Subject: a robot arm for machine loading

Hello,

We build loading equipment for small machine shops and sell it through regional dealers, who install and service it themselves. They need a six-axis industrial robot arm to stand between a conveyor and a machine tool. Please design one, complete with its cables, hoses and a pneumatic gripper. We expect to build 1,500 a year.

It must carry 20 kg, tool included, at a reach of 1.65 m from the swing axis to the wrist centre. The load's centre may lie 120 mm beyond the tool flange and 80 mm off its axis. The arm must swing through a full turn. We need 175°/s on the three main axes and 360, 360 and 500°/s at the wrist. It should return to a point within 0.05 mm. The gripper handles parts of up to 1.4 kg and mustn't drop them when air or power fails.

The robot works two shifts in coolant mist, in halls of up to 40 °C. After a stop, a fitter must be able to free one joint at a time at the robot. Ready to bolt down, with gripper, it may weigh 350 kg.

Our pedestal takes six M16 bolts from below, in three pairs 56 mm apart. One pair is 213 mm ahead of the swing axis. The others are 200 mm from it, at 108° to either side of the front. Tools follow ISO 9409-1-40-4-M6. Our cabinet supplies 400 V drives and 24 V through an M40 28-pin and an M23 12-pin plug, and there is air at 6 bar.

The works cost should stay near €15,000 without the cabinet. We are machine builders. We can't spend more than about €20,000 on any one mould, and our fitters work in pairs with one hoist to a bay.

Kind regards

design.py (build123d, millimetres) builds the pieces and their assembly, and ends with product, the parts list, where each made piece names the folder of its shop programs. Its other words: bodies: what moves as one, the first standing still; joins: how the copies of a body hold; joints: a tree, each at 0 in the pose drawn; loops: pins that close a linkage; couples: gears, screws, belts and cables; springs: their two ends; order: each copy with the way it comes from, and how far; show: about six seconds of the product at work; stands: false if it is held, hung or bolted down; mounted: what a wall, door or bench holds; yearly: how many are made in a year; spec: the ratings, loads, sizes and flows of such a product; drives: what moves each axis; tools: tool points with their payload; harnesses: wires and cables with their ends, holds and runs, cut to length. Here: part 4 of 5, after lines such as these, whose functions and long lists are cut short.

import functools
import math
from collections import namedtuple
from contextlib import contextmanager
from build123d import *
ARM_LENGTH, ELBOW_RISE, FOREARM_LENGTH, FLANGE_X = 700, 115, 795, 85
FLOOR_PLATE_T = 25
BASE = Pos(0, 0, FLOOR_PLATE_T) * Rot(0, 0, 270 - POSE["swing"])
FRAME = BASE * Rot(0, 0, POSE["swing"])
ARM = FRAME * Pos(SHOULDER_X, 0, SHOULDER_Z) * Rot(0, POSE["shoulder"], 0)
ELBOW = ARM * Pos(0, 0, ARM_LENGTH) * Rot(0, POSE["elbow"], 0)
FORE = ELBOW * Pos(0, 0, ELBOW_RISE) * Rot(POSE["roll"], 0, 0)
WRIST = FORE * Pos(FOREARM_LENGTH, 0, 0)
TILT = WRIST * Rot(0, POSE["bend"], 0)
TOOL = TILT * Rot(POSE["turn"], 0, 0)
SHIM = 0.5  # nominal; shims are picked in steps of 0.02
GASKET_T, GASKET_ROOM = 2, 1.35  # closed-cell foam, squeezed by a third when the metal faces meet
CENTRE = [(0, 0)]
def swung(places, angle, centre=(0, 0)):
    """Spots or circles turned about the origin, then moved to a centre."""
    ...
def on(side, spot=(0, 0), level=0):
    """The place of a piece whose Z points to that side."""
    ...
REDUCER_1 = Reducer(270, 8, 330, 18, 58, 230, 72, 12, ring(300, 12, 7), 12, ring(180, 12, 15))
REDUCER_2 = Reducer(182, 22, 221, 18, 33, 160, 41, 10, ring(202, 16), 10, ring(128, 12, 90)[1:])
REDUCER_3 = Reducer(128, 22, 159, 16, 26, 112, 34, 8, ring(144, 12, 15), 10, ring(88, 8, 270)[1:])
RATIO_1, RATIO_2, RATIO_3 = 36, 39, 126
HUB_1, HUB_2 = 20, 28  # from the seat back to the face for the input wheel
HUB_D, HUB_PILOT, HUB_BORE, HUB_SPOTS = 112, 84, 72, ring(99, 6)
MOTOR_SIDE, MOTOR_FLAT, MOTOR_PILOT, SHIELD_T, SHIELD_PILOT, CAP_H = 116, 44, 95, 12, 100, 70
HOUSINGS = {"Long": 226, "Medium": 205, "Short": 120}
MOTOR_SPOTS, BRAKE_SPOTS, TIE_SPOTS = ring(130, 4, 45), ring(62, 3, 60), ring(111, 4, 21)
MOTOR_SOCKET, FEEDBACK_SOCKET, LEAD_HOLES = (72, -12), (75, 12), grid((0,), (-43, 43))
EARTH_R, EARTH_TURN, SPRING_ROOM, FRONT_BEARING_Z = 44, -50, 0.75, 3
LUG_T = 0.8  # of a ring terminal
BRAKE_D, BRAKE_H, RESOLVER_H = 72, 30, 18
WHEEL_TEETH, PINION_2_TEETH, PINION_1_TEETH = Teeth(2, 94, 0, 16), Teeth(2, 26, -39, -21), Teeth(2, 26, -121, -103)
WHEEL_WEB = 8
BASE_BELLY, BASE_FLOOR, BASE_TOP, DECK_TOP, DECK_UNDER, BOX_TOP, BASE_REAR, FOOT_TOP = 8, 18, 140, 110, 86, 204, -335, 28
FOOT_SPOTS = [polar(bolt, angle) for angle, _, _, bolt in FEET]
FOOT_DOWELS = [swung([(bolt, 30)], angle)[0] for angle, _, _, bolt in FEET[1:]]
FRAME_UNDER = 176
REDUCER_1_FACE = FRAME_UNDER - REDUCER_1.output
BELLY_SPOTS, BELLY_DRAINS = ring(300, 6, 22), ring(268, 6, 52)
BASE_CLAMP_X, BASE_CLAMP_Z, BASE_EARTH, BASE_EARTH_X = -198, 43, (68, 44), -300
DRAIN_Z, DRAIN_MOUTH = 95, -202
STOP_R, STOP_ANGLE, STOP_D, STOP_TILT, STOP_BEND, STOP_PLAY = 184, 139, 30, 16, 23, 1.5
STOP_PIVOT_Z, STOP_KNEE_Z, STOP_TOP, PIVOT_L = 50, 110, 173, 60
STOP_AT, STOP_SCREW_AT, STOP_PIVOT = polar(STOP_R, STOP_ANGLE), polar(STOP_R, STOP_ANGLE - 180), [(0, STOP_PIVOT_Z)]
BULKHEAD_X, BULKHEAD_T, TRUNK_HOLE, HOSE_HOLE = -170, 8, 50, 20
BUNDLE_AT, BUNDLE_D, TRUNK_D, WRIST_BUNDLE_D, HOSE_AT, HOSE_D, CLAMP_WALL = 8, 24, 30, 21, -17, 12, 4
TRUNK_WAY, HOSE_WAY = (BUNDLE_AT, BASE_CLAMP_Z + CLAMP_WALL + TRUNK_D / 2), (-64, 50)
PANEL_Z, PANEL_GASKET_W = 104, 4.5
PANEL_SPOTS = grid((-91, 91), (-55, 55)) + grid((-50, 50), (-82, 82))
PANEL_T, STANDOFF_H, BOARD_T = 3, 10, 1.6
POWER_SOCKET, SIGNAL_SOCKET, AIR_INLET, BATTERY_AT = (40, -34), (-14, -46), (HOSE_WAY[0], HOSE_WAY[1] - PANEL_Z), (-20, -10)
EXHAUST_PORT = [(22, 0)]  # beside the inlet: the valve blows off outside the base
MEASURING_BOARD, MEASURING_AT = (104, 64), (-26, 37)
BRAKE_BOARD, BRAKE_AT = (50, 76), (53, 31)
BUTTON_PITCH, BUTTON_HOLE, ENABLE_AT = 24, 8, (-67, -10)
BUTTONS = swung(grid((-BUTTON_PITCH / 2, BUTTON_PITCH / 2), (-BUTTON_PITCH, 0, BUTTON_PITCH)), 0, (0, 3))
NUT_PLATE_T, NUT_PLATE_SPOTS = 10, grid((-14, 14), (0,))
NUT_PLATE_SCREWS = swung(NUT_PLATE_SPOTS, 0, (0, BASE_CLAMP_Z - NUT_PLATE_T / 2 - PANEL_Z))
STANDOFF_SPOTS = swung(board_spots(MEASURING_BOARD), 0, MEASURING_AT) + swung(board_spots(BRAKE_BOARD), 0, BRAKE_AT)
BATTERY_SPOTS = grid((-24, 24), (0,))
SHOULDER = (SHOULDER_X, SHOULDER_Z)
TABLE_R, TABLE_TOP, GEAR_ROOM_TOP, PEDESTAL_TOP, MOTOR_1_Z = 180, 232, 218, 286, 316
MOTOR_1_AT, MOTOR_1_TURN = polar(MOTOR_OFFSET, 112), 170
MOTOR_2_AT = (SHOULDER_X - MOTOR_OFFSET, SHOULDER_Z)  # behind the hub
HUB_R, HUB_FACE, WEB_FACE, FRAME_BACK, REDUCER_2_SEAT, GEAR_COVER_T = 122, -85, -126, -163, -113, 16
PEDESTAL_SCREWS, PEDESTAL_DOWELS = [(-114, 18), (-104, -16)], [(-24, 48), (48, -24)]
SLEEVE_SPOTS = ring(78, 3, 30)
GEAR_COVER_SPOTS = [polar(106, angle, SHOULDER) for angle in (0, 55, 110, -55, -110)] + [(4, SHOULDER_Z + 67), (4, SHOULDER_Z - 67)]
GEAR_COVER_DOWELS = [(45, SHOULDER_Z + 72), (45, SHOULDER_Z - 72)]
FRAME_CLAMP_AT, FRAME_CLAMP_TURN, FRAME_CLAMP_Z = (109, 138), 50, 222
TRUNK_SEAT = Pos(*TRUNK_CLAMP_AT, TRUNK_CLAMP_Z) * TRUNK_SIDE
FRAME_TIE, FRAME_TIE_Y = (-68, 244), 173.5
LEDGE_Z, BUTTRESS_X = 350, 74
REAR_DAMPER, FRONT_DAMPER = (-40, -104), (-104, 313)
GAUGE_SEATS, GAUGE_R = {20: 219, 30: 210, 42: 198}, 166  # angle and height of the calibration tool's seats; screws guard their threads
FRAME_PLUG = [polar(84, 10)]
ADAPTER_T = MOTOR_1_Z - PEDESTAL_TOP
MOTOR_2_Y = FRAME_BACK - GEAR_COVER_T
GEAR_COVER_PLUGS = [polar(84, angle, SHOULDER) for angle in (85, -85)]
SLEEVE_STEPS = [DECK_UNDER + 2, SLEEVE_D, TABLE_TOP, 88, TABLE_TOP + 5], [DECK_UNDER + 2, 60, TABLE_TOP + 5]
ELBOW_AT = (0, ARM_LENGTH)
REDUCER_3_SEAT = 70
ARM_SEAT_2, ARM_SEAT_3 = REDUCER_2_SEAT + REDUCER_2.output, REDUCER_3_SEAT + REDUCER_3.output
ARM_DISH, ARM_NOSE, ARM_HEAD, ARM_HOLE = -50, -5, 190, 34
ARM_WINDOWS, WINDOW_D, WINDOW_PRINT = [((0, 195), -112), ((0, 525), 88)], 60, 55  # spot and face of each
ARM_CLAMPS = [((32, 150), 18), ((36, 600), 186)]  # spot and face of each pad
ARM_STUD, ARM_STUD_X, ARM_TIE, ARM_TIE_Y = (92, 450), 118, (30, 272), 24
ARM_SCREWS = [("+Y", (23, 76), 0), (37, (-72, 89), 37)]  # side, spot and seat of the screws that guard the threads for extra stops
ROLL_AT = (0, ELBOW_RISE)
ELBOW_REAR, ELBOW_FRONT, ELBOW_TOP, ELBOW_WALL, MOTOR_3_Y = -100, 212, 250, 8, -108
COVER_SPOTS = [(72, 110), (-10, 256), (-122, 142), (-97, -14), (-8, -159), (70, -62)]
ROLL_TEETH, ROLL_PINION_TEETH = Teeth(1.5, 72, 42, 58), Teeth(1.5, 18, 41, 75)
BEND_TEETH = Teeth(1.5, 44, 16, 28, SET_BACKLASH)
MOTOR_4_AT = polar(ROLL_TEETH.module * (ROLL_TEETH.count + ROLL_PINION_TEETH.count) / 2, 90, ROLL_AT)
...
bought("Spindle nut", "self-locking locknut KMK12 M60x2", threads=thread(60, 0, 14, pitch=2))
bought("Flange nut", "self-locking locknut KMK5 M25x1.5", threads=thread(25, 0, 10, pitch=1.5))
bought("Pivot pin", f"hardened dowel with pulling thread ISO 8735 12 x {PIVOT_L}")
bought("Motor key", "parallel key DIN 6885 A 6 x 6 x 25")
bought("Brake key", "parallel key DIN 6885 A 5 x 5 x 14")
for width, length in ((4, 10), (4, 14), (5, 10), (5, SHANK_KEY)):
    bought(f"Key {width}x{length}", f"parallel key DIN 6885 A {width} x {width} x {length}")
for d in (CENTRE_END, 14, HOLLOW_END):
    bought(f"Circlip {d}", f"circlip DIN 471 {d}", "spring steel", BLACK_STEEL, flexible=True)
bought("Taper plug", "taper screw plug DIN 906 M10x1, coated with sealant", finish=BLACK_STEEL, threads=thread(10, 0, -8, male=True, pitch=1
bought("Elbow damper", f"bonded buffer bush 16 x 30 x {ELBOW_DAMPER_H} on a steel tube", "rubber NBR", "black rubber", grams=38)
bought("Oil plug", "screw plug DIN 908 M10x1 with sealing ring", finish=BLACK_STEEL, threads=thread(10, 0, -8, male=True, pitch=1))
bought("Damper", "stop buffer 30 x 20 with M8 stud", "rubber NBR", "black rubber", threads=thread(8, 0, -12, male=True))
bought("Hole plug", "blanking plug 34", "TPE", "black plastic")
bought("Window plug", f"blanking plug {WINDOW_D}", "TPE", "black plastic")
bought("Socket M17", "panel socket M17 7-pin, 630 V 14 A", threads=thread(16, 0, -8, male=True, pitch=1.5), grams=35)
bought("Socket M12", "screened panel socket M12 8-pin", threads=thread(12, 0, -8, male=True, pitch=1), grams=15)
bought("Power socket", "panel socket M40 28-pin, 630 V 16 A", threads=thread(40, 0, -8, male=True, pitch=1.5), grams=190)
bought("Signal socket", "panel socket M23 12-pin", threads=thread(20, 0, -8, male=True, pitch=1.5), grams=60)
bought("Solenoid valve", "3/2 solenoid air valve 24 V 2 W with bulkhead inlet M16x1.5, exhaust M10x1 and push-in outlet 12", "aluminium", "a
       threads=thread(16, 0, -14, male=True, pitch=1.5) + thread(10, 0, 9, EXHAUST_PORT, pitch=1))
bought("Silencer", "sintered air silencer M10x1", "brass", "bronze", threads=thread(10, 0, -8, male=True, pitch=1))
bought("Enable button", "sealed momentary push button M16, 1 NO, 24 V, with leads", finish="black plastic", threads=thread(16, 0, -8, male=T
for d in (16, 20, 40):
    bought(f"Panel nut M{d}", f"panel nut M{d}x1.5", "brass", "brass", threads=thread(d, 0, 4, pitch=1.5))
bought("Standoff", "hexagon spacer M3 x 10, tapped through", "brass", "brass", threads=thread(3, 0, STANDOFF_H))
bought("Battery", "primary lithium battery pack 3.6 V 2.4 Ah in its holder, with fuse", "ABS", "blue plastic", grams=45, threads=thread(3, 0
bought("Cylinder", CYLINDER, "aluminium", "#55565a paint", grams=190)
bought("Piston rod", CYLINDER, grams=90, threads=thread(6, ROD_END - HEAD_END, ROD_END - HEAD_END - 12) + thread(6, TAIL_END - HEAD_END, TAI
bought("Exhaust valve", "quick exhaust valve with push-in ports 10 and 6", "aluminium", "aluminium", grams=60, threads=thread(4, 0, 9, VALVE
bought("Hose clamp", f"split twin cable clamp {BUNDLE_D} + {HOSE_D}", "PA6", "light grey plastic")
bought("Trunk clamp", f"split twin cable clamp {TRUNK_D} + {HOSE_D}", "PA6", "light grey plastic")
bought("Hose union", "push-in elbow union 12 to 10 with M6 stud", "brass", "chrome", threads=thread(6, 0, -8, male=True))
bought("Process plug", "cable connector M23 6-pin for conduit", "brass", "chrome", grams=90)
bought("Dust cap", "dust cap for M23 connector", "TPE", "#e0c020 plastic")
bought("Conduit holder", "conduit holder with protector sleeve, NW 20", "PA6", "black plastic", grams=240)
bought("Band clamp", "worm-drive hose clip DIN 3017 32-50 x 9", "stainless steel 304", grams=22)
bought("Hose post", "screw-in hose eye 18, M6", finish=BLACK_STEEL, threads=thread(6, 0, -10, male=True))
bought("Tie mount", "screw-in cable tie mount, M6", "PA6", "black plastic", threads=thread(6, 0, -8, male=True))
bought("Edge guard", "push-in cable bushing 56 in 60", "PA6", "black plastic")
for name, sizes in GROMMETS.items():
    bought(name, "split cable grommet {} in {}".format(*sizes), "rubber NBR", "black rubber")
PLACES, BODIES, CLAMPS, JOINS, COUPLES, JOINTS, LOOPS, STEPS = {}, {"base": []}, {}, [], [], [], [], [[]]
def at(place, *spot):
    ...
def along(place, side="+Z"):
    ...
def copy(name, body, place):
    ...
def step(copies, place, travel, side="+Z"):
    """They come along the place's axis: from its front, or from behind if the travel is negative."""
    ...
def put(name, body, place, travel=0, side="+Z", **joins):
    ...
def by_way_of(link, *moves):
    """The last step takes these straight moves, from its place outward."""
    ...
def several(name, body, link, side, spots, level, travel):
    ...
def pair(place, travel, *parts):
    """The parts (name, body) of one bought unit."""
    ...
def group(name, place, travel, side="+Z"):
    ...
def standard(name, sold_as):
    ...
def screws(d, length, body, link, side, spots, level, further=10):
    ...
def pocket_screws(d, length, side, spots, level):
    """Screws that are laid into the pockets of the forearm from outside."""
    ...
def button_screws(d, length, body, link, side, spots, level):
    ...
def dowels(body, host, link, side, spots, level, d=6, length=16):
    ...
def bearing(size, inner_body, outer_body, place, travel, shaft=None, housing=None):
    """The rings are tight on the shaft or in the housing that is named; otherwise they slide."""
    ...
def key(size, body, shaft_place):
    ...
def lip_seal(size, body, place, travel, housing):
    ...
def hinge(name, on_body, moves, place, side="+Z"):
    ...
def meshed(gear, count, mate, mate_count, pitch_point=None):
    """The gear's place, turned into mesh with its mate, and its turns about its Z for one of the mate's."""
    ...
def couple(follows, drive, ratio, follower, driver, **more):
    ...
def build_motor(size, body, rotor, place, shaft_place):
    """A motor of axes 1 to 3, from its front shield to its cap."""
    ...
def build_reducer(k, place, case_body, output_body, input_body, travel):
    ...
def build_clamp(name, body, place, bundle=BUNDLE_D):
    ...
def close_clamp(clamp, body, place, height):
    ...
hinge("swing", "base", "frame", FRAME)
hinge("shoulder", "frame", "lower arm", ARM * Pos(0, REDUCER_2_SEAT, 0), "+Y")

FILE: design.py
hinge("elbow", "lower arm", "elbow housing", ELBOW * Pos(0, REDUCER_3_SEAT, 0), "+Y")
hinge("roll", "elbow housing", "forearm", FORE * Pos(FRONT_BEARING_X, 0, 0), "+X")
hinge("bend", "forearm", "tilt housing", WRIST, "+Y")
hinge("turn", "tilt housing", "flange", TILT, "+X")

# Axis 1: the frame takes the reducer's case and the base its output.
put("Floor plate", "base", BASE * Pos(0, 0, -FLOOR_PLATE_T))
dowels("base", "Floor plate-1", BASE, "+Z", FOOT_DOWELS, 0, 12, 24)
SEAT_1 = FRAME * on("-Z", level=FRAME_UNDER)
STOP = BASE * Pos(*STOP_AT, STOP_PIVOT_Z) * Rot(0, 0, STOP_ANGLE)
WHEEL_1 = FRAME * Pos(0, 0, FRAME_UNDER + HUB_1)
with group("swing unit", BASE, 60):
    put("Frame", "frame", FRAME)
    screws(16, 25, "frame", FRAME, "-Z", [STOP_SCREW_AT], FRAME_UNDER)
    with group("reducer 1", SEAT_1, 60):
        build_reducer(1, SEAT_1, "frame", "base", "input 1", 0)
        put("Input wheel", "input 1", WHEEL_1, 20)
        screws(6, 16, "input 1", WHEEL_1, "+Z", HUB_SPOTS, WHEEL_WEB)
    screws(12, 35, "frame", FRAME, "-Z", REDUCER_1.case_spots, FRAME_UNDER - REDUCER_1.flange_t)
    with group("base with seal", BASE, -120):
        put("Base", "base", BASE)
        lip_seal((68, 90, 10), "base", BASE * Pos(0, 0, REDUCER_1_FACE - 10), 50, "Base-1")
        several("Taper plug", "base", BASE, "-Y", [(0, DRAIN_Z)], DRAIN_MOUTH, 20)
        put("Stop pin", "stop pin", STOP * Rot(-STOP_TILT, 0, 0), 130)
        put("Pivot pin", "base", BASE * on(STOP_ANGLE, *STOP_PIVOT, STOP_R - PIVOT_L / 2), PIVOT_L + 10, glue="Base-1")  # retaining compound
        for name, spot in (("Trunk grommet", TRUNK_WAY), ("Hose grommet", HOSE_WAY)):
            put(name, "base", BASE * on("-X", spot, BULKHEAD_X - BULKHEAD_T), 180, press="Base-1")
    screws(12, 35, "base", BASE, "-Z", REDUCER_1.output_spots, DECK_UNDER)
    put("Bottom plate", "base", BASE * Pos(0, 0, BASE_BELLY - 2.5), -20)
    button_screws(6, 12, "base", BASE, "-Z", BELLY_SPOTS, BASE_BELLY - 2.5)
PLACES["Reducer 1 output"] = [BASE * on("-Z", level=FRAME_UNDER)]
several(standard("Washer M16", "ISO7089 M16"), "base", BASE, "+Z", FOOT_SPOTS, FOOT_TOP, 20)
screws(16, 55, "base", BASE, "+Z", FOOT_SPOTS, FOOT_TOP + 3)
with group("cable sleeve", FRAME, 165):
    put("Cable sleeve", "frame", FRAME)
    for side, level in (("-Z", SLEEVE_STEPS[1][0]), ("+Z", SLEEVE_STEPS[1][-1])):
        put("Edge guard", "frame", FRAME * on(side, level=level), 15, press="Cable sleeve-1")
screws(4, 12, "frame", FRAME, "+Z", SLEEVE_SPOTS, TABLE_TOP + 5)
several("Oil plug", "frame", FRAME, "+Z", FRAME_PLUG, TABLE_TOP + 1, 20)
for angle, level in GAUGE_SEATS.items():
    screws(8, 12, "frame", FRAME, angle, [(0, level)], GAUGE_R)
MOTOR_1 = FRAME * Pos(*MOTOR_1_AT, MOTOR_1_Z) * Rot(0, 0, MOTOR_1_TURN)
dowels("frame", "Frame-1", MOTOR_1, "+Z", PEDESTAL_DOWELS, -ADAPTER_T)
put("Motor seat", "frame", MOTOR_1 * Pos(0, 0, -ADAPTER_T), 30)
screws(8, 35, "frame", MOTOR_1, "+Z", PEDESTAL_SCREWS, -9)
PINION_1, STAGE_1 = meshed(MOTOR_1, PINION_1_TEETH.count, WHEEL_1, WHEEL_TEETH.count)

# Oil reaches motor 1 through the hollow pinion. On an upright robot that is only mist, so its lip seal is packed with grease.
with group("motor 1", MOTOR_1, 130):
    build_motor("Long", "frame", "rotor 1", MOTOR_1, PINION_1)
    with group("pinion 1", MOTOR_1, -45):
        put("Swing pinion", "rotor 1", PINION_1, press="Long motor shaft-1")
        bearing("6007", "rotor 1", "frame", MOTOR_1 * Pos(0, 0, -84), 90, "Swing pinion-1")
screws(8, 55, "frame", MOTOR_1, "+Z", MOTOR_SPOTS, SHIELD_T)
JOINTS.append({"name": "stop pin", "type": "hinge", "on": "base", "moves": "stop pin", "at": at(STOP), "axis": along(STOP, "+X"), "range": [0, 2 * STOP_TILT], "holds_by": "load"})
hinge("input 1", "frame", "input 1", WHEEL_1)
hinge("rotor 1", "frame", "rotor 1", MOTOR_1)
couple("input 1", "swing", RATIO_1, "Reducer 1 input-1", "Reducer 1 output-1", unit=True)
couple("rotor 1", "input 1", STAGE_1, "Swing pinion-1", "Input wheel-1")

# Axis 2
SEAT_2 = FRAME * on("+Y", SHOULDER, REDUCER_2_SEAT)
WHEEL_2 = FRAME * on("-Y", SHOULDER, REDUCER_2_SEAT - HUB_2)
MOTOR_2 = FRAME * on("-Y", MOTOR_2_AT, MOTOR_2_Y) * Rot(0, 0, 180)
build_reducer(2, SEAT_2, "frame", "lower arm", "input 2", 70)
PLACES["Reducer 2 output"] = [ARM * on("+Y", level=REDUCER_2_SEAT)]
screws(10, 30, "frame", SEAT_2, "+Z", REDUCER_2.case_spots, REDUCER_2.flange_t)
put("Input wheel", "input 2", WHEEL_2, 30)
screws(6, 16, "input 2", WHEEL_2, "+Z", HUB_SPOTS, WHEEL_WEB)
dowels("frame", "Frame-1", FRAME, "-Y", GEAR_COVER_DOWELS, FRAME_BACK)
put("Gear cover", "frame", FRAME, 30, "-Y")
screws(6, 20, "frame", FRAME, "-Y", GEAR_COVER_SPOTS, MOTOR_2_Y + 6)
several("Oil plug", "frame", FRAME, "-Y", GEAR_COVER_PLUGS, MOTOR_2_Y, 20)
PINION_2, STAGE_2 = meshed(MOTOR_2, PINION_2_TEETH.count, WHEEL_2, WHEEL_TEETH.count)
with group("motor 2", MOTOR_2, 50):
    put("Shoulder pinion", "rotor 2", PINION_2, -45, press=build_motor("Medium", "frame", "rotor 2", MOTOR_2, PINION_2))
screws(8, 25, "frame", MOTOR_2, "+Z", MOTOR_SPOTS, SHIELD_T)
put("Damper", "frame", FRAME * on("+Z", REAR_DAMPER, LEDGE_Z), 15)
put("Damper", "frame", FRAME * on("+X", FRONT_DAMPER, BUTTRESS_X), 15)
with group("lower arm", ARM, 0):
    put("Lower arm", "lower arm", ARM)
    for spot, face in ARM_WINDOWS:
        put("Window plug", "lower arm", ARM * on("-Y", spot, face), 25, press="Lower arm-1")
by_way_of(ARM, (0, 45, 0), (200, 0, 200))
screws(10, 35, "lower arm", ARM, "+Y", REDUCER_2.output_spots, ARM_SEAT_2 + 20)
for side, spot, level in ARM_SCREWS:
    screws(8, 12, "lower arm", ARM, side, [spot], level)
put("Hole plug", "lower arm", ARM * on("+Y", level=ARM_NOSE), 15, press="Lower arm-1")
put("Hole plug", "lower arm", ARM * on("+Y", ELBOW_AT, ARM_HEAD), 15, press="Lower arm-1")
hinge("input 2", "frame", "input 2", WHEEL_2)
hinge("rotor 2", "frame", "rotor 2", MOTOR_2)
couple("input 2", "shoulder", -RATIO_2, "Reducer 2 input-1", "Reducer 2 output-1", unit=True)
couple("rotor 2", "input 2", STAGE_2, "Shoulder pinion-1", "Input wheel-2")

# The keyed gears of the wrist, each turned into mesh with the one before it, from the flange and the tilt housing back to the motors
TILT_LINE, TOOL_LINE, TILT_ACROSS, FAR_LINE = TILT * on("+X"), TOOL * on("+X"), TILT * on("+Y"), WRIST * on("-Y")
FLANGE_LINE = TOOL_LINE * Rot(0, 0, MARK_TURN)
CROSS_LINE, MITRE_RATIO = meshed(TILT_ACROSS, MITRE.count, FLANGE_LINE, MITRE.count, at(TILT, 25, 25, 0))
CROSS_LINE *= Rot(0, 0, -3 * 360 / MITRE.count)  # three teeth back, the two drive gears stand in line, and the wrist slides on over both
RINGS = {5: TILT_ACROSS * Pos(0, 0, PINION_Y), 6: CROSS_LINE * on("-Z", level=-PINION_Y)}
BEVELS, BEVEL_RATIOS, PINION_SHAFTS, DRIVE_LINES = {}, {}, {}, {}
for k, bevel, (y, x, _) in zip(RINGS, (BEND_PINION, TURN_PINION), PINION_LINES):
    pitch_point = at(WRIST, -bevel.mate, y + math.copysign(bevel.count, y), 0)
    BEVELS[k], BEVEL_RATIOS[k] = meshed(WRIST * on("-X", (y, 0)), bevel.count, RINGS[k], bevel.mate, pitch_point)
    PINION_SHAFTS[k] = BEVELS[k] * on("-Z", level=-x)
    DRIVE_LINES[k] = meshed(WRIST * on("+X", level=x), INPUT_TEETH.count, PINION_SHAFTS[k], INPUT_TEETH.count)[0] * Pos(0, 0, -x - FOREARM_LENGTH)
HOLLOW_LINE, CENTRE_LINE = DRIVE_LINES.values()

# Axes 3 and 4, and the drives of the wrist, built on a bench
SEAT_3 = ELBOW * on("+Y", level=REDUCER_3_SEAT)
MOTOR_3 = ELBOW * on("-Y", level=MOTOR_3_Y) * Rot(0, 0, -90)
ROLL_LINE, FORE_LINE = ELBOW * on("+X", ROLL_AT), FORE * on("+X")
PINION_4, STAGE_4 = meshed(ELBOW * on("+X", MOTOR_4_AT), ROLL_PINION_TEETH.count, FORE_LINE, ROLL_TEETH.count)
PINION_5, STAGE_5 = meshed(ELBOW * on("+X", MOTOR_5_AT), BEND_TEETH.count, HOLLOW_LINE, BEND_TEETH.count)
GEARMOTORS = {4: ELBOW * on("-X", MOTOR_4_AT, -PLATE_T) * Rot(0, 0, 180), 5: ELBOW * on("-X", MOTOR_5_AT, -PLATE_T) * Rot(0, 0, 90),
              6: ELBOW * on("-X", ROLL_AT, -PLATE_T - BELL_H) * Rot(0, 0, 90)}
with group("elbow", ELBOW, 60, "-Y"):
    put("Elbow housing", "elbow housing", ELBOW)
    put("Needle bearing", "elbow housing", ELBOW * on("-X", MOTOR_4_AT, JOURNAL_END), 220, press="Elbow housing-1")
    with group("spindle", FORE_LINE, 170):
        put("Spindle", "forearm", FORE_LINE)
        with group("bearing cap", FORE_LINE, -180):
            put("Bearing cap", "elbow housing", ROLL_LINE)
            lip_seal((SPINDLE_SEAL_D, 90, 8), "elbow housing", ROLL_LINE * on("-Z", level=217), 15, "Bearing cap-1")
        bearing("7013", "forearm", "elbow housing", FORE_LINE * Pos(0, 0, FRONT_BEARING_X), -160, "Spindle-1", "Elbow housing-1")
        put("Bearing spacer", "elbow housing", ROLL_LINE, -140)
        bearing("7012", "forearm", "elbow housing", FORE_LINE * Pos(0, 0, REAR_BEARING_X), -70, "Spindle-1", "Elbow housing-1")
        put("Spindle nut", "forearm", FORE_LINE * on("-Z", level=REAR_BEARING_X), 50)
        lip_seal((28, 35, 5), "forearm", FORE_LINE * on("-Z", level=71), 25, "Spindle-1")
        bearing("6805", "hollow shaft", "forearm", FORE_LINE * Pos(0, 0, 55), -15, "Hollow shaft-1")
    screws(6, 20, "elbow housing", ROLL_LINE, "+Z", CAP_SPOTS, 222)
    build_reducer(3, SEAT_3, "elbow housing", "lower arm", "rotor 3", 190)
    screws(8, 30, "elbow housing", SEAT_3, "+Z", REDUCER_3.case_spots, REDUCER_3.flange_t)
    with group("motor 3", MOTOR_3, 50):
        build_motor("Short", "elbow housing", "rotor 3", MOTOR_3, MOTOR_3 * Rot(0, 0, 90))
    screws(8, 25, "elbow housing", MOTOR_3, "+Z", MOTOR_SPOTS, SHIELD_T)
    put("Elbow damper", "elbow housing", ELBOW * on("+Y", ELBOW_DAMPER, ELBOW_DAMPER_Y), 15)
    screws(16, 55, "elbow housing", ELBOW, "+Y", [ELBOW_DAMPER], ELBOW_DAMPER_Y + ELBOW_DAMPER_H)
    several("Taper plug", "elbow housing", ELBOW, "+X", TUNNEL_PLUGS, TUNNEL_PLUG_X, 20)
    several("Taper plug", "elbow housing", ELBOW, "-Y", ROLL_DRAIN, ROLL_DRAIN_Y, 20)
    with group("roll wheel", FORE_LINE, 0):
        put("Roll wheel", "forearm", FORE_LINE)
        put("Counter wheel", "forearm", FORE_LINE * Rot(0, 0, COUNTER_TURN), 20)
        screws(6, 30, "forearm", FORE_LINE * Rot(0, 0, COUNTER_TURN), "-Z", COUNTER_SPOTS, ROLL_TEETH.start)
    by_way_of(FORE, (-20, 0, 0), (0, -14, 8), (-160, 0, 0))
    screws(6, 25, "forearm", FORE_LINE, "-Z", ROLL_SPOTS, 42, 160)
    with group("hollow shaft", FORE_LINE, 260):
        put("Hollow shaft", "hollow shaft", HOLLOW_LINE)
        for side, travel in (("+Z", -25), ("-Z", 25)):
            lip_seal(CENTRE_SEAL, "hollow shaft", HOLLOW_LINE * on(side, level=CENTRE_SEAL_X), travel, "Hollow shaft-1")
        for name, side, level in (("Rear bush", "-Z", HOLLOW_REAR), ("Bush", "+Z", HOLLOW_FRONT)):
            put(name, "hollow shaft", HOLLOW_LINE * on(side, level=level), 15, press="Hollow shaft-1")
    put("Spacer sleeve", "hollow shaft", HOLLOW_LINE, -160)
    key(HOLLOW_KEYS[0], "hollow shaft", HOLLOW_LINE)
    by_way_of(HOLLOW_LINE, (3, 0, 0), (0, 0, -150))
    put("Bend wheel", "bend wheel", HOLLOW_LINE, -150)
    put("Circlip 25", "hollow shaft", HOLLOW_LINE * Pos(0, 0, 14.75), -120)
    with group("centre shaft", CENTRE_LINE, -730):
        put("Centre shaft", "centre shaft", CENTRE_LINE)
        key(CENTRE_KEYS[0], "centre shaft", CENTRE_LINE)
        put("Coupling hub", "centre shaft", CENTRE_LINE, -25, clamp="Centre shaft-1")
    dowels("elbow housing", "Elbow housing-1", ELBOW, "-X", PLATE_DOWELS, 0)
    with group("wrist motors", ELBOW, 205, "-X"):
        put("Motor plate", "elbow housing", ELBOW * on("+X", level=-PLATE_T))
        for k, name, pinion in ((5, "Bend pinion", PINION_5), (4, "Roll pinion", PINION_4)):
            parts = [copy("Gearmotor", "elbow housing", GEARMOTORS[k]), copy("Gearmotor shaft", f"output {k}", pinion * on("-Z", level=-PLATE_T))]
            step(parts, GEARMOTORS[k], 40)
            screws(5, 16, "elbow housing", GEARMOTORS[k], "+Z", GEARMOTOR_SPOTS, 8, GEARMOTOR_L)
            put(name, f"output {k}", pinion, 35, press=parts[1])
        put("End washer", "output 5", PINION_5 * Pos(0, 0, BEND_TEETH.end), 10)
        screws(5, 20, "output 5", PINION_5, "+Z", CENTRE, BEND_TEETH.end + 2)
        put("Motor bell", "elbow housing", GEARMOTORS[6] * Pos(0, 0, -BELL_H), 20)
        with group("motor 6", GEARMOTORS[6], 200):
            step([copy("Turn gearmotor", "elbow housing", GEARMOTORS[6]), copy("Turn gearmotor shaft", "centre shaft", CENTRE_LINE * on("-Z", level=-PLATE_T - BELL_H))], CENTRE_LINE, 0)
            put("Coupling", "centre shaft", CENTRE_LINE, 30, clamp="Turn gearmotor shaft-1")
        screws(5, 70, "elbow housing", GEARMOTORS[6], "+Z", GEARMOTOR_SPOTS, 8)
    screws(6, 20, "elbow housing", ELBOW, "-X", PLATE_SPOTS, -PLATE_T)
    screws(5, 20, "elbow housing", ELBOW, "-X", PLATE_EDGE_SPOTS, -PLATE_T)
    dowels("forearm", "Spindle-1", FORE, "+X", FOREARM_DOWEL, SPINDLE_FACE)
    put("Forearm", "forearm", FORE, 420, "+X")
    pocket_screws(10, 70, "+X", FOREARM_SPOTS, FOREARM_SEAT)
    lip_seal((28, 35, 5), "forearm", FORE_LINE * Pos(0, 0, FOREARM_END - 16), 60, "Forearm-1")
    bearing("6805", "hollow shaft", "forearm", FORE_LINE * Pos(0, 0, FOREARM_END - 7), 45, "Hollow shaft-1")
    several("Oil plug", "elbow housing", ELBOW, "+Y", ELBOW_PLUGS, ELBOW_PAD_Y - 1, 20)
PLACES["Reducer 3 output"] = [ARM * on("+Y", ELBOW_AT, REDUCER_3_SEAT)]
screws(10, 70, "lower arm", ARM, "+Y", swung(REDUCER_3.output_spots, 0, ELBOW_AT), ARM_SEAT_3 + 55)
hinge("rotor 3", "elbow housing", "rotor 3", MOTOR_3)
hinge("output 4", "elbow housing", "output 4", PINION_4)
hinge("output 5", "elbow housing", "output 5", PINION_5)
hinge("hollow shaft", "forearm", "hollow shaft", FORE_LINE)
hinge("bend wheel", "elbow housing", "bend wheel", FORE_LINE * Pos(0, 0, 33))
LOOPS.append({"between": ["bend wheel", "hollow shaft"], "at": at(HOLLOW_LINE, HOLLOW_END / 2, 0, 29), "axis": along(FORE_LINE)})
hinge("centre shaft", "forearm", "centre shaft", FORE_LINE)
couple("rotor 3", "elbow", RATIO_3, "Reducer 3 input-1", "Reducer 3 output-1", unit=True)
couple("output 4", "roll", STAGE_4, "Roll pinion-1", "Roll wheel-1")

# Axes 5 and 6. Shims set each bevel pinion to its mounting distance, each bevel mesh to 0.02 of backlash, and the bearings free of end play.
# The eccentric bushes are set on the bench, against a master gear that stands on the dowel holes of the fork.
for name, body, line, size, level in (("Hollow shaft", "hollow shaft", HOLLOW_LINE, HOLLOW_KEYS[1], HOLLOW_GEAR_X), ("Centre shaft", "centre shaft", CENTRE_LINE, CENTRE_KEYS[1], CENTRE_GEAR_X)):
    key(size, body, line)
    put(f"{name} gear", body, line * Pos(0, 0, level), 40, press=f"{name}-1")
    put(f"Circlip {size[0]}", body, line * Pos(0, 0, level + 12.05), 25)
dowels("forearm", "Forearm-1", FORE, "+X", WRIST_DOWELS, FOREARM_END)
with group("wrist", WRIST, 50, "+X"):
    put("Wrist fork", "forearm", WRIST)
    lip_seal((TRUNNION_SEAL_D, 58, 5), "forearm", WRIST * on("+Y", level=FORK_NEAR + 1.5), 40, "Wrist fork-1")
    with group("tilt housing", WRIST, 130, "+X"):
        put("Tilt housing", "tilt housing", TILT)
        several("Taper plug", "tilt housing", TILT, "-Z", TILT_PLUG, TILT_PLUG_Z, 20)
        bearing("6806", "forearm", "tilt housing", TILT_ACROSS * Pos(0, 0, FAR_BEARING_Y), -20, housing="Tilt housing-1")
        lip_seal((FAR_SEAL_D, 42, 4), "tilt housing", TILT_ACROSS * Pos(0, 0, TILT_FAR), -10, "Tilt housing-1")
    put("Far trunnion", "forearm", FAR_LINE, 60)
    button_screws(4, 12, "forearm", FAR_LINE, "+Z", FAR_SPOTS, FAR_END)
    # A tube through the open near side backs the mitre gear while the cross shaft is pressed in up to its collar.
    put("Mitre gear", "cross shaft", CROSS_LINE, press="Cross shaft-1")
    by_way_of(TILT, (0, -23, 0), (100, 0, 0))
    with group("cross shaft", CROSS_LINE, -125):
        put("Cross shaft", "cross shaft", CROSS_LINE)
        key(MITRE_KEY, "cross shaft", CROSS_LINE)
        put("Shaft shim", "cross shaft", FAR_LINE * Pos(0, 0, CROSS_SEAT - SHIM), 30)
        bearing("6003", "cross shaft", "forearm", FAR_LINE * Pos(0, 0, CROSS_SEAT), 30, "Cross shaft-1")
        put("Shaft shim", "cross shaft", FAR_LINE * Pos(0, 0, FAR_END - SHIM), 20)
        key(RING_KEY, "cross shaft", CROSS_LINE)
    # The retainer nips the outer ring through a shim; both stay 1 mm clear of the ring gear's hub.
    put("Bore shim", "forearm", FAR_LINE * Pos(0, 0, FAR_END - SHIM), 30)
    put("Bearing retainer", "forearm", FAR_LINE * Pos(0, 0, FAR_END), 30)
    button_screws(4, 6, "forearm", FAR_LINE, "+Z", RETAINER_SPOTS, FAR_END + 2)
    put("Turn ring gear", "turn wheel", RINGS[6], 30)
    put("End washer", "cross shaft", FAR_LINE * Pos(0, 0, END_WASHER), 15)
    button_screws(6, 12, "cross shaft", FAR_LINE, "+Z", CENTRE, END_WASHER + 2)
    put("Needle bearing", "tilt housing", TILT_ACROSS * Pos(0, 0, NEEDLE_Y), 60, press="Tilt housing-1")
    with group("trunnion", TILT_ACROSS, 45):
        put("Trunnion", "tilt housing", TILT_ACROSS)
        bearing("6809", "tilt housing", "forearm", TILT_ACROSS * Pos(0, 0, NEAR_BEARING_Y), 25, "Trunnion-1")
        put("Trunnion shim", "tilt housing", TILT_ACROSS * Pos(0, 0, TILT_NEAR), -10)
    put("Snap ring", "forearm", WRIST * on("+Y", level=NEAR_BEARING_Y + 7), 35)
    put("Trunnion shim", "tilt housing", TILT_ACROSS * Pos(0, 0, RING_SEAT), 20)
    put("Bend ring gear", "tilt housing", RINGS[5], 20)
    screws(5, 45, "tilt housing", RINGS[5], "+Z", TRUNNION_SPOTS, BEND_RING.back)
    with group("flange", TOOL_LINE, 60):
        put("Tool flange", "flange", FLANGE_LINE)
        with group("nose ring", TOOL_LINE, -70):
            put("Nose ring", "tilt housing", TILT_LINE * Rot(0, 0, MARK_TURN))
            bearing("7005", "flange", "tilt housing", TOOL_LINE * Pos(0, 0, FLANGE_BEARINGS[1]), 30, "Tool flange-1", "Nose ring-1")
            lip_seal((FLANGE_SEAL_D, 52, 5), "tilt housing", TILT_LINE * on("-Z", level=FLANGE_SEAL_X + 5), -15, "Nose ring-1")
        bearing("7005", "flange", "tilt housing", TOOL_LINE * Pos(0, 0, FLANGE_BEARINGS[0]), -40, "Tool flange-1", "Nose ring-1")
        put("Flange nut", "flange", TOOL_LINE * on("-Z", level=FLANGE_BEARINGS[0]), 35)
        put("Shaft shim", "flange", TOOL_LINE * Pos(0, 0, MITRE.back), -20)
        key(MITRE_KEY, "flange", FLANGE_LINE)
        put("Mitre gear", "flange", FLANGE_LINE, -20, press="Tool flange-1")
    screws(5, 16, "tilt housing", TILT, "+X", NOSE_SPOTS, 72)
    for k, name, driver, bevel, (y, x, _) in zip(RINGS, ("Bend", "Turn"), ("Hollow shaft", "Centre shaft"), (BEND_PINION, TURN_PINION), PINION_LINES):
        body, line = f"pinion shaft {k}", PINION_SHAFTS[k]
        with group(body, line, -200):
            pinion = put(f"{name} bevel pinion", body, BEVELS[k])
            put("Shaft shim", body, line * Pos(0, 0, PINION_BACK - SHIM), -40)
            bearing("6003", body, "forearm", line * Pos(0, 0, FRONT_SEAT), -40, pinion)
            put("Support washer", body, line * Pos(0, 0, SOCKET_END), -30)
            key((SHANK_D, bevel.back + SHANK_KEY_AT, SHANK_KEY), body, BEVELS[k])
            shaft = put("Pinion shaft", body, line, -30, press=pinion)
        eccentric = WRIST * on("+X", (y, -ECCENTRICITY), x + ROOM_FLOOR)
        with group(f"eccentric {k}", line, -50):  # a sleeve on the draw bolt pushes the inner ring home
            bush = put("Eccentric bush", "forearm", eccentric)
            put("Preload shim", "forearm", line * Pos(0, 0, REAR_SEAT - SHIM), 15)
            bearing("6903", body, "forearm", line * Pos(0, 0, REAR_SEAT), 15, shaft, bush)
        button_screws(4, 10, "forearm", eccentric, "-Z", RETAINER_SPOTS, -ECCENTRIC_FLANGE)
        key(PINION_KEY, body, line)
        by_way_of(line, (4, 0, 0), (0, 0, -40))
        gear = put("Wrist gear", body, line, -40, press=shaft)
        put("Circlip 14", body, line * Pos(0, 0, -1.05), -30)
        hinge(body, "forearm", body, line)
        couple(body, "bend" if k == 5 else "turn wheel", -BEVEL_RATIOS[k], pinion, f"{name} ring gear-1")
        couple(driver.lower(), body, -1, f"{driver} gear-1", gear)
    put("End cap", "forearm", WRIST * on("+Y", level=FORK_BACK), -15, press="Wrist fork-1")
    put("Side cover", "forearm", WRIST, 20, "+Y")
    screws(4, 16, "forearm", WRIST, "+Y", SIDE_SPOTS, FORK_SIDE + 8)
    several("Oil plug", "forearm", WRIST, "+Z", FORK_PLUG, FORK_PLUG_Z, 20)
    several("Taper plug", "forearm", WRIST, "-Z", FORK_DRAIN, FORK_DRAIN_Z, 20)
pocket_screws(8, 30, "-X", WRIST_SPOTS, WRIST_SEAT)
hinge("cross shaft", "tilt housing", "cross shaft", TILT_ACROSS)
couple("cross shaft", "turn", MITRE_RATIO, "Mitre gear-1", "Mitre gear-2")
hinge("turn wheel", "forearm", "turn wheel", RINGS[6] * Pos(0, 0, 8))
LOOPS.append({"between": ["turn wheel", "cross shaft"], "at": at(RINGS[6], SHANK_D / 2, 0, 8), "axis": along(RINGS[6])})
couple("output 5", "bend wheel", STAGE_5, "Bend pinion-1", "Bend wheel-1")

# Gripper
dowels("flange", "Tool flange-1", TOOL, "+X", TOOL_DOWEL, FLANGE_X)
put("Tool adapter", "flange", TOOL_LINE, 20)
screws(6, 20, "flange", TOOL, "+X", TOOL_SPOTS, 96)
put("Gripper head", "flange", TOOL, 20, "+X")
screws(6, 35, "flange", TOOL, "+X", HEAD_SPOTS, 150)
put("Grip spring", "flange", TOOL_LINE * Pos(0, 0, SPRING_SEAT), 90)
with group("cylinder", TOOL_LINE, 60):
    pair(TOOL_LINE * Pos(0, 0, HEAD_END), 0, ("Cylinder", "flange"), ("Piston rod", "piston"))
    put("End washer", "piston", TOOL_LINE * on("-Z", level=TAIL_END), 10)
    button_screws(6, 12, "piston", TOOL, "-X", CENTRE, TAIL_END - 2)
screws(5, 50, "flange", TOOL, "+X", CYLINDER_SPOTS[::3], HEAD_END + CYLINDER_L)
put("Cam slide", "piston", TOOL, 20, "+X")
screws(6, 16, "piston", TOOL, "+X", CENTRE, SLOT_FLOOR - 6, 40)
for cheek in (TOOL, TOOL * Rot(180, 0, 0)):
    put("Gripper cheek", "flange", cheek, 30)
    screws(6, 25, "flange", cheek, "+Z", CHEEK_SPOTS, CHEEK_OUT - 7)
put("Gripper foot", "flange", TOOL, 20, "+X")
put("Sliding jaw", "jaw", TOOL * on("-Y", level=JAW_T / 2), 80, "+X")
put(standard("Dowel 8x20", "ISO2338 8x20"), "piston", TOOL * on("+Y", (PIN_X, -1), -10), 45, press="Cam slide-1")
put("Jaw guide", "flange", TOOL, 60, "+X")
screws(6, 60, "flange", TOOL, "+X", GUIDE_SPOTS, GUIDE_END - 7)
put("Fixed jaw", "flange", TOOL, 60, "+X")
screws(6, 25, "flange", TOOL, "+X", FIXED_JAW_SPOTS, GUIDE_END + 15)
BRACKET = TOOL * Pos(BRACKET_X, 0, CHEEK_OUT)
VALVE = BRACKET * bracket_legs()[2] * Pos(0, 0, BRACKET_T)
with group("valve", BRACKET, 20):
    put("Valve bracket", "flange", BRACKET)
    put("Exhaust valve", "flange", VALVE, 10)
    screws(4, 10, "flange", VALVE, "-Z", VALVE_HOLES, -BRACKET_T)
button_screws(6, 12, "flange", TOOL, "+Z", BRACKET_SPOTS, CHEEK_OUT + BRACKET_T)
JOINTS += [{"name": "grip", "type": "slide", "on": "flange", "moves": "piston", "at": at(TOOL, HEAD_END + CYLINDER_L, 0, 0), "axis": along(TOOL, "+X"), "range": [0, STROKE]},
           {"name": "jaw", "type": "slide", "on": "flange", "moves": "jaw", "at": at(TOOL, FOOT_END + 10, 0, 0), "axis": along(TOOL, "-Z"), "range": [0, JAW_TRAVEL]}]
LOOPS.append({"between": ["jaw", "piston"], "type": "slot", "at": at(TOOL, PIN_X, 0, -1), "axis": along(TOOL, "+Y"),
              "along": list((Vector(at(TOOL, STROKE, 0, JAW_TRAVEL)) - TOOL.position).normalized())})

# Clamps and holders of the harness and the hoses
EARTH_SCREW, = button_screws(6, 10, "base", BASE, "-X", [BASE_EARTH], BASE_EARTH_X - LUG_T)
build_clamp("trunk", "frame", FRAME * TRUNK_SEAT, TRUNK_D)
put("Tie mount", "frame", FRAME * on("+Y", FRAME_TIE, FRAME_TIE_Y) * Rot(0, 0, 90), 12)
build_clamp("frame", "frame", FRAME * Pos(*FRAME_CLAMP_AT, FRAME_CLAMP_Z) * Rot(0, 0, FRAME_CLAMP_TURN + 180))
build_clamp("low", "lower arm", ARM * on("+Y", *ARM_CLAMPS[0]))
put("Tie mount", "lower arm", ARM * on("+Y", ARM_TIE, ARM_TIE_Y), 12)
build_clamp("high", "lower arm", ARM * on("+Y", *ARM_CLAMPS[1]))
build_clamp("elbow", "elbow housing", ELBOW * on("+X", ELBOW_CLAMP, ELBOW_CLAMP_X) * Rot(0, 0, ELBOW_CLAMP_TURN))
UNION = ELBOW * on("+X", UNION_AT, ELBOW_CLAMP_X) * Rot(0, 0, 180 + ELBOW_CLAMP_TURN)
put("Hose union", "elbow housing", UNION, 15)
put("Hose post", "forearm", FORE * on("+Z", POST_AT, POST_Z) * Rot(0, 0, -35), 15)
put("Grommet", "elbow housing", ELBOW * on("+X", GROMMET_AT, GROMMET_X), 20, press="Elbow housing-1")
HOLDER = ELBOW * Pos(*HOLDER_AT, ELBOW_TOP + 2)
put("Conduit holder", "elbow housing", HOLDER, 20)
screws(8, 20, "elbow housing", ELBOW, "+Z", HOLDER_SPOTS, ELBOW_TOP + 10)
PROCESS_PLUG = HOLDER * on("+X", (0, HOLDER_Z), HOLDER_FRONT)
put("Process plug", "elbow housing", PROCESS_PLUG, 20, press="Conduit holder-1")  # the two halves of the holder clamp it
put("Band clamp", "elbow housing", HOLDER * on("+X", (0, HOLDER_Z), COLLAR_X) * Rot(0, 0, -90), 100, clamp="Conduit holder-1")
put("Dust cap", "elbow housing", PROCESS_PLUG * Pos(0, 0, 34), 15, press="Process plug-1")
for held in CLAMPS.values():
    close_clamp(*held)

# The connector plate with the boards, and the rear cover, close the robot.
PANEL = BASE * on("+X", (0, PANEL_Z), BASE_REAR - PANEL_T)
BOARD_LEVEL = PANEL_T + STANDOFF_H
BASE_CLAMP = BASE * Pos(BASE_CLAMP_X, 0, BASE_CLAMP_Z) * Rot(0, 0, -90)
with group("connector plate", PANEL, -160):
    put("Connector plate", "base", PANEL)
    put("Connector gasket", "base", PANEL * Pos(0, 0, PANEL_T), 10, glue="Connector plate-1")
    JOINS.extend([boot, "Connector plate-1", "press"] for boot in several("Button boot", "base", PANEL, "-Z", swung(BUTTONS, 0, BRAKE_AT), 0, 10))
    for name, d, spot in (("Power socket", 40, POWER_SOCKET), ("Signal socket", 20, SIGNAL_SOCKET), ("Enable button", 16, ENABLE_AT)):
        put(name, "base", PANEL * on("-Z", spot), 15)
        put(f"Panel nut M{d}", "base", PANEL * on("+Z", spot, PANEL_T), 15)
    put("Solenoid valve", "base", PANEL * on("+Z", AIR_INLET, PANEL_T), 20)
    put("Panel nut M16", "base", PANEL * on("-Z", AIR_INLET), 15)
    several("Silencer", "base", PANEL, "-Z", swung(EXHAUST_PORT, 0, AIR_INLET), 0, 15)
    put("Battery", "base", PANEL * on("+Z", BATTERY_AT, PANEL_T), 15)
    several("Standoff", "base", PANEL, "+Z", STANDOFF_SPOTS, PANEL_T, 15)
    button_screws(3, 8, "base", PANEL, "-Z", STANDOFF_SPOTS + swung(BATTERY_SPOTS, 0, BATTERY_AT), 0)
    put("Measuring board", "base", PANEL * on("+Z", MEASURING_AT, BOARD_LEVEL), 15)
    put("Brake board", "base", PANEL * on("+Z", BRAKE_AT, BOARD_LEVEL), 15)
    button_screws(3, 6, "base", PANEL, "+Z", STANDOFF_SPOTS, BOARD_LEVEL + BOARD_T)
    put("Nut plate", "base", BASE_CLAMP * Pos(0, 0, -NUT_PLATE_T), 20, "+Y")
    screws(5, 16, "base", PANEL, "-Z", NUT_PLATE_SCREWS, 0)
    build_clamp("base", "base", BASE_CLAMP * Rot(0, 0, 180), TRUNK_D)
    close_clamp(*CLAMPS["base"])
button_screws(6, 12, "base", PANEL, "-Z", PANEL_SPOTS, 0)

with group("rear cover", ELBOW, 155, "-X"):
    put("Rear cover", "elbow housing", ELBOW)
    put("Rear cover gasket", "elbow housing", ELBOW * on("+X", level=ELBOW_REAR - GASKET_ROOM), 10, glue="Rear cover-1")
    put("Socket M17", "elbow housing", ELBOW * on("+Z", CONDUIT_AT, COVER_SHELF - 1), 15)
screws(6, 25, "elbow housing", ELBOW, "-X", COVER_SPOTS, ELBOW_REAR - COVER_LUG)
for size in ("M4x16", "M5x90", "M10x30", "M10x35", "M10x70", "M12x35"):  # their heads get the robot's last coat
    PIECES[f"Screw {size}"]["finish"] = WHITE


# ---------------------------------------------------------------- wiring
# The controller stands in a cabinet of its own; the two contactors of its stop circuit cut the drives, +24VB and RELEASE. Each rail has its fuse there.
# PE goes from the power socket to a screw in the base and to each motor's case, and through these to the frame and the elbow.
# 400 V from its six drives, by the power socket: 7 A to motors 1 and 2, 2.8 A to motor 3, 1.2 A to motors 4 to 6.
# +24VB, 2.7 A, by the power socket to the brake board, and from there to each brake: 0.6 A on axes 1 to 3, 0.3 A on axes 4 to 6.
# RELEASE, by the signal socket, switches the other ends of the coils; the brakes close when either is cut.
# +24VH, 0.6 A, by the power socket opens one brake while two buttons are held.
# +24V, 0.3 A, by the signal socket to the measuring board, which reads the resolvers and thermistors; on the 3.6 V battery it goes on counting turns.
# VALVE, 24 V 0.1 A, and four user lines, by the signal socket to the valve that opens the gripper and to the process plug on the elbow.
MOTOR_AMPS = {1: 7, 2: 7, 3: 2.8, 4: 1.2, 5: 1.2, 6: 1.2}
BRAKE_AMPS = {axis: 0.6 if axis < 4 else 0.3 for axis in MOTOR_AMPS}
LINK_NETS, VALVE_NETS, USER_NETS, BRAKE_SUPPLY = ("+24V", "GND", "LINK_A", "LINK_B"), ("VALVE", "VALVE_0V"), ("USER1", "USER2", "USER3", "USER4"), ("+24VH", "GND", "+24VB")
POWER_COLOURS, SIGNAL_COLOURS = ("black", "brown", "grey", "green-yellow"), ("white", "brown", "green", "yellow", "grey", "pink", "blue", "red")


def motor_nets(axis):
    return f"U{axis}", f"V{axis}", f"W{axis}", "PE"


def resolver_nets(axis):
    return "EXC_A" if axis < 4 else "EXC_B", "GND", f"SIN{axis}", "MID", f"COS{axis}", "MID", f"PTC{axis}", "GND"


def resolver_pins(axis):
    return [4 * ((axis - 1) % 3) + k + row for k in (1, 2, 3, 4) for row in (0, 12)]


def end(on_copy, by, place, spot, side, **more):
    return {"on": on_copy, "by": by, "at": at(place, *spot), "out": along(place, side), **more}


def contacts(socket, panel, by, place):
    """The back of a panel socket, whose contacts go in after the cables are threaded."""
    return end(panel, by, place, (0, 0, -8), "-Z", drawn=socket, fitted_in_place=True)


def clamped(bore, beside):
    """One bore of each clamp, and a tie beside the mounts on the motor's pedestal and the lower arm."""
    holds = {name: {"by": clamp, "at": at(place, bore, 0, height / 2), "along": along(place, "+Y")} for name, (clamp, _, place, height) in CLAMPS.items()}
    return {**holds, "pedestal": {"tie": "Tie mount-1", "at": at(FRAME, FRAME_TIE[0], FRAME_TIE_Y + 16, FRAME_TIE[1] - 0.7 * beside), "along": along(FRAME, "+X")},
            "tie": {"tie": "Tie mount-2", "at": at(PLACES["Tie mount"][1], beside, 0, 8), "along": along(ARM * Rot(-18, 0, 0))}}


def led(link, *spots):
    return [at(link, *spot) for spot in spots]


def breakout(link, spot, toward):
    return {"at": at(link, *spot), "along": list((Vector(at(link, *toward)) - link.position).normalized())}


def run(cover, *via):
    return {"via": list(via), "cover": cover}


def cable(kind, start, finish, nets, start_pins, finish_pins, amps):
    """Pins are listed, or run on from a first one."""
    pins = [range(p, p + len(nets)) if isinstance(p, int) else p for p in (start_pins, finish_pins)]
    colours = POWER_COLOURS if "PE" in nets else SIGNAL_COLOURS
    return {"kind": kind, "from": start, "to": finish, "cores": [[net, str(a), str(b), colour, amps * (net != "PE")] for net, a, b, colour in zip(nets, *pins, colours)]}


def singles(kind, start, finish, *rest):
    """The same cores as loose wires."""
    return [[net, f"{start}.{a}", f"{finish}.{b}", f"{kind} {colour}", amps] for net, a, b, colour, amps in cable(kind, start, finish, *rest)["cores"]]


def motor_leads(axis, place, size):
    """Two harnesses under the cap: from the power socket to the winding, the earth screw and the brake; from the feedback socket to the resolver and the thermistor."""
    top, shield, after = place * Pos(0, 0, 2 * SHIELD_T + HOUSINGS[size]), f"Rear shield-{axis}", f"Screw M4x40-{3 * axis}"
    winding, thermistor = (end(f"{size} stator-1", "lead", top, (*hole, -SHIELD_T - 24), "+Z", row=along(top, "+X"), pitch=1.8) for hole in LEAD_HOLES)
    power = zip((*motor_nets(axis), "+24VB", f"BRAKE{axis}"), ("winding.1", "winding.2", "winding.3", "earth.1", "brake.1", "brake.2"),
                [f"1 mm2 PTFE 600 V {c}" for c in POWER_COLOURS] + ["AWG24 PTFE orange", "AWG24 PTFE violet"], [MOTOR_AMPS[axis]] * 3 + [0] + [BRAKE_AMPS[axis]] * 2)
    feedback = zip(resolver_nets(axis), [f"resolver.{pin}" for pin in range(1, 7)] + ["thermistor.1", "thermistor.2"], [f"AWG26 PTFE {c}" for c in SIGNAL_COLOURS], [0.05] * 8)
    return [{"name": f"Motor {axis} leads", "after": after,
             "ends": {"socket": contacts(f"Socket M17-{axis}", shield, "M17 7", PLACES["Socket M17"][axis - 1]), "winding": winding,
                      "earth": end(f"Button screw M4x8-{axis}", "ring M4", top * Rot(0, 0, EARTH_TURN), (EARTH_R, 0, 0), "+Y", row=along(top)),
                      "brake": end(f"Brake-{axis}", "lead", top * Rot(0, 0, -10), (BRAKE_D / 2, 0, 26), "+X")},
             "runs": [run("sleeve", "socket", 205, *led(top, (68, -12, 30), (48, -16, 50), (22, -32, 54), (2, -43, 32), (*LEAD_HOLES[0], 0), (*LEAD_HOLES[0], -16)), "winding"),
                      ["socket", 75, *led(top, (71, -9, 18), (62, -6, 16), (51, -14, 4)), "earth"], ["socket", 60, *led(top, (68, -11, 16), (52, -9, 27)), "brake"]],
             "wires": [[net, f"socket.{pin}", *rest] for pin, (net, *rest) in enumerate(power, 1)]},
            {"name": f"Motor {axis} feedback", "after": after,
             "ends": {"socket": contacts(f"Socket M12-{axis}", shield, "M12 8", PLACES["Socket M12"][axis - 1]), "thermistor": thermistor,
                      "resolver": end(f"Resolver-{axis}", "lead", top, (18.5, 0, BRAKE_H + 12), "+X", row=along(top, "+Y"))},
             "runs": [run("twisted", "socket", 95, *led(top, (71, 8, 22), (48, 2, 41)), "resolver"),
                      run("twisted", "socket", 215, *led(top, (70, 8, 30), (46, 8, 52), (24, 30, 54), (2, 43, 32), (*LEAD_HOLES[1], 0), (*LEAD_HOLES[1], -16)), "thermistor")],
             "wires": [[net, f"socket.{pin}", *rest] for pin, (net, *rest) in enumerate(feedback, 1)]}]


# Each motor has two plugs: m for its winding, earth and brake, and r for its resolver and thermistor. The screens end on the plugs' shells and on GND.
# The 265 mm that stand along axis 1 take its twist, 680 degrees a metre each way. So the harness has no thick cables: it is laid up loosely in a braid,
# of fine-stranded single cores, which bear 1070, and thin pairs, which bear 710 or more. What has no screen is insulated for the motors' voltage.
BRAKE_SUPPLY_PINS, RELEASE_PIN, ENABLE_PINS = (1, 10, 8), 18, {9: "ENABLE", 17: "GND"}
ARM_CABLES = [cable("3x0.5 cable", "power", "brakes", BRAKE_SUPPLY, 25, BRAKE_SUPPLY_PINS, 2.7), cable("2x2x0.25 screened twisted pair cable", "signal", "link", LINK_NETS, 1, 1, 0.3),
              cable("2x0.25 cable", "signal", "valve", VALVE_NETS, 5, 1, 0.1)]
ARM_WIRES = [["PE", "power.28", "earth.1", "2.5 mm2 flex green-yellow"], ["RELEASE", "signal.11", f"brakes.{RELEASE_PIN}", "AWG24 violet", 0.01],
             *[[net, f"brakes.{pin}", f"enable.{k}", "AWG24 grey", 0.01] for k, (pin, net) in enumerate(ENABLE_PINS.items(), 1)],
             *singles("0.25 mm2 flex PTFE 600 V", "signal", "user", USER_NETS, 7, 1, 0.5)]
for k, amps in MOTOR_AMPS.items():
    ARM_WIRES += singles(f"{1.5 if k < 3 else 0.75} mm2 flex 600 V", "power", f"m{k}", motor_nets(k), 4 * k - 3, 1, amps)
    ARM_CABLES += [cable("1x2x0.25 twisted pair PTFE robot cable 600 V", "brakes", f"m{k}", ("+24VB", f"BRAKE{k}"), (1 + k, 10 + k), 5, BRAKE_AMPS[k])]
    ARM_CABLES += [cable("1x2x0.14 screened twisted pair PTFE robot cable", "main axes" if k < 4 else "wrist axes", f"r{k}", resolver_nets(k)[n:n + 2], resolver_pins(k)[n:n + 2], n + 1, 0.05)
                   for n in range(0, 8, 2)]

POWER_AT, SIGNAL_AT, USER_AT = PLACES["Power socket"][0], PLACES["Signal socket"][0], PLACES["Socket M17"][3]
SOLENOID = PLACES["Solenoid valve"][0]
HARNESSES = [
    *motor_leads(1, MOTOR_1, "Long"), *motor_leads(2, MOTOR_2, "Medium"), *motor_leads(3, MOTOR_3, "Short"),
    {"name": "Battery lead", "after": "Button screw M3x6-1",
     "ends": {"cell": end("Battery-1", "lead", PLACES["Battery"][0], (-20, 0, 28), "+Z"), "board": {"board": "Measuring board-1", "ref": "J4"}},
     "runs": [["cell", 85, *led(BASE, (-286, -56, 114)), "board"]],
     "wires": [["VBAT", "cell.1", "board.1", "AWG24 red", 0.01], ["GND", "cell.2", "board.2", "AWG24 black", 0.01]]},
    {"name": "Manipulator", "after": "Dust cap-1",
     "ends": {"power": contacts("Power socket-1", "Connector plate-1", "M40 28", POWER_AT), "signal": contacts("Signal socket-1", "Connector plate-1", "M23 12", SIGNAL_AT),
              "brakes": {"board": "Brake board-1", "ref": "J1"}, "link": {"board": "Measuring board-1", "ref": "J1"},
              "main axes": {"board": "Measuring board-1", "ref": "J2", "keyed": "black housing"}, "wrist axes": {"board": "Measuring board-1", "ref": "J3", "keyed": "white housing"},
              "earth": end(EARTH_SCREW, "ring M6", BASE, (BASE_EARTH_X, *BASE_EARTH), "+Z", row=along(BASE, "-X")),
              "enable": end("Enable button-1", "lead", PLACES["Enable button"][0], (0, 0, -8), "-Z"),
              "valve": end("Solenoid valve-1", "lead", SOLENOID, (0, 21, 40), "+Z"), "user": contacts("Socket M17-4", "Rear cover-1", "M17 7", USER_AT),
              **{f"m{k}": end(f"Socket M17-{k}", "M17 7", PLACES["Socket M17"][k - 1], (0, 0, 18), "+Z", keyed="by the length of its branch") for k in (1, 2, 3)},
              **{f"r{k}": end(f"Socket M12-{k}", "M12 8", PLACES["Socket M12"][k - 1], (0, 0, 14), "+Z", keyed="by the length of its branch") for k in (1, 2, 3)},
              **{f"{kind}{k}": end(motor, plug, GEARMOTORS[k], (36, y, 159), "+X", row=along(GEARMOTORS[k]), keyed=f"{colour} housing", fitted_in_place=True)
                 for motor, k, colour in (("Gearmotor-1", 5, "black"), ("Gearmotor-2", 4, "white"), ("Turn gearmotor-1", 6, "blue")) for kind, plug, y in (("m", "Mini-Fit 2x3", -11), ("r", "Micro-Fit 2x4", 12))}},
     "holds": {**clamped(BUNDLE_AT, 17),
               "grommet": {"by": "Grommet-1", "at": at(ELBOW, GROMMET_X - 3, *GROMMET_AT), "along": along(ELBOW, "+X")},
               "wrist": {"at": at(ELBOW, -70, -18, -80), "along": along(ELBOW * Rot(0, 20, 0), "+X")},
               "y1": breakout(FRAME, (-150, 136, 405), (7, -3, 6)), "y2": breakout(FRAME, (-88, -256, 440), (8, -6, 1)), "y3": breakout(ELBOW, (40, -105, -108), (-7, -6, 5))},
     "runs": [*[[name, free, "base"] for name, free in (("power", 145), ("signal", 140), ("brakes", 140), ("main axes", 150), ("wrist axes", 135))],
              ["power", 300, *led(BASE, (-270, 48, 70), (-218, 58, 66), (-200, 70, 92), (-236, 80, 112), (-285, 74, 100)), "earth"],
              ["brakes", 205, *led(BASE, (-280, 36, 128), (-268, -10, 138), (-286, -58, 108)), "enable"],
              ["signal", 205, *led(BASE, (-285, -22, 62), (-258, -55, 105), (-280, -70, 147)), "link"], ["signal", 140, *led(BASE, (-275, -20, 60), (-255, -40, 68)), "valve"],
              # In the drum the trunk hangs in a flat bow over the bottom plate, which is the slack for drawing out the connector plate.
              run("braid", "base", 692, *led(BASE, (BULKHEAD_X + 15, *TRUNK_WAY), (-108, 44, 50), (-70, 92, 40), (-14, 98, 32), (8, 48, 32), (6, 0, 66), (4, -8, 160)),
                  *led(FRAME, (-2, -10, 235), (-22, -22, 314), (-66, -20, 325)), "trunk"),
              run("conduit 20", "trunk", 262, *led(FRAME, (-180, 42, 284), (-226, 110, 286), (-215, 150, 338)), "y1"),
              run("sleeve", "trunk", 465, *led(FRAME, (-175, 18, 288), (-215, -35, 290), (-210, -150, 330), (-155, -228, 410)), "y2"),
              *[run("sleeve", f"y{k}", free, f"{plug}{k}") for k in (1, 2, 3) for plug, free in (("m", 100), ("r", 110))],
              run("sleeve", "trunk", 277, *led(FRAME, (-158, 48, 288), (-152, 120, 260), (-116, 178, 238)), "pedestal", 195, *led(FRAME, (36, 180, 236)), "frame"),
              run("sleeve", "frame", 436, *led(FRAME, (162, 108, 251), (220, 92, 308), (244, 66, 386), (226, 48, 462), (172, 36, 520)), "low"),
              run("sleeve", "low", 126, "tie", 384, *led(ARM, (54, 84, 335), (54, 128, 385), (50, 170, 471), (45, 194, 545)), "high"),
              run("sleeve", "high", 498, *led(ARM, (68, 206, 668), (128, 198, 716), (186, 176, 708), (200, 140, 650)), *led(ELBOW, (140, 100, 14)), "elbow"),
              run("sleeve", "elbow", 245, *led(ELBOW, (130, -20, -105), (105, -72, -135)), "y3"),
              run("sleeve", "elbow", 128, *led(ELBOW, (122, -6, -82)), "grommet"), run("braid", "grommet", 142, "wrist"),
              run("tape", "wrist", 408, *led(ELBOW, (-182, -42, -20), (-222, -54, 70), (-218, -62, 130), (-200, -76, 166), (-175, -68, 182)), "m4"),
              run("tape", "wrist", 225, *led(ELBOW, (-140, -40, -20), (-167, -58, 45)), "m5"), run("tape", "wrist", 243, *led(ELBOW, (-182, -4, -30), (-220, 0, 25)), "m6"),
              run("tape", "wrist", 415, *led(ELBOW, (-186, -32, -20), (-226, -44, 70), (-222, -52, 130), (-204, -68, 176), (-178, -62, 192)), "r4"),
              run("tape", "wrist", 235, *led(ELBOW, (-140, -30, -20), (-167, -48, 45)), "r5"), run("tape", "wrist", 255, *led(ELBOW, (-182, 6, -30), (-220, 10, 25)), "r6"),
              run("tape", "wrist", 430, *led(ELBOW, (-200, -10, -80), (-278, -10, -30), (-266, -24, 60), (-252, -40, 120)), "user")],
     "wires": ARM_WIRES,
     "cables": ARM_CABLES},
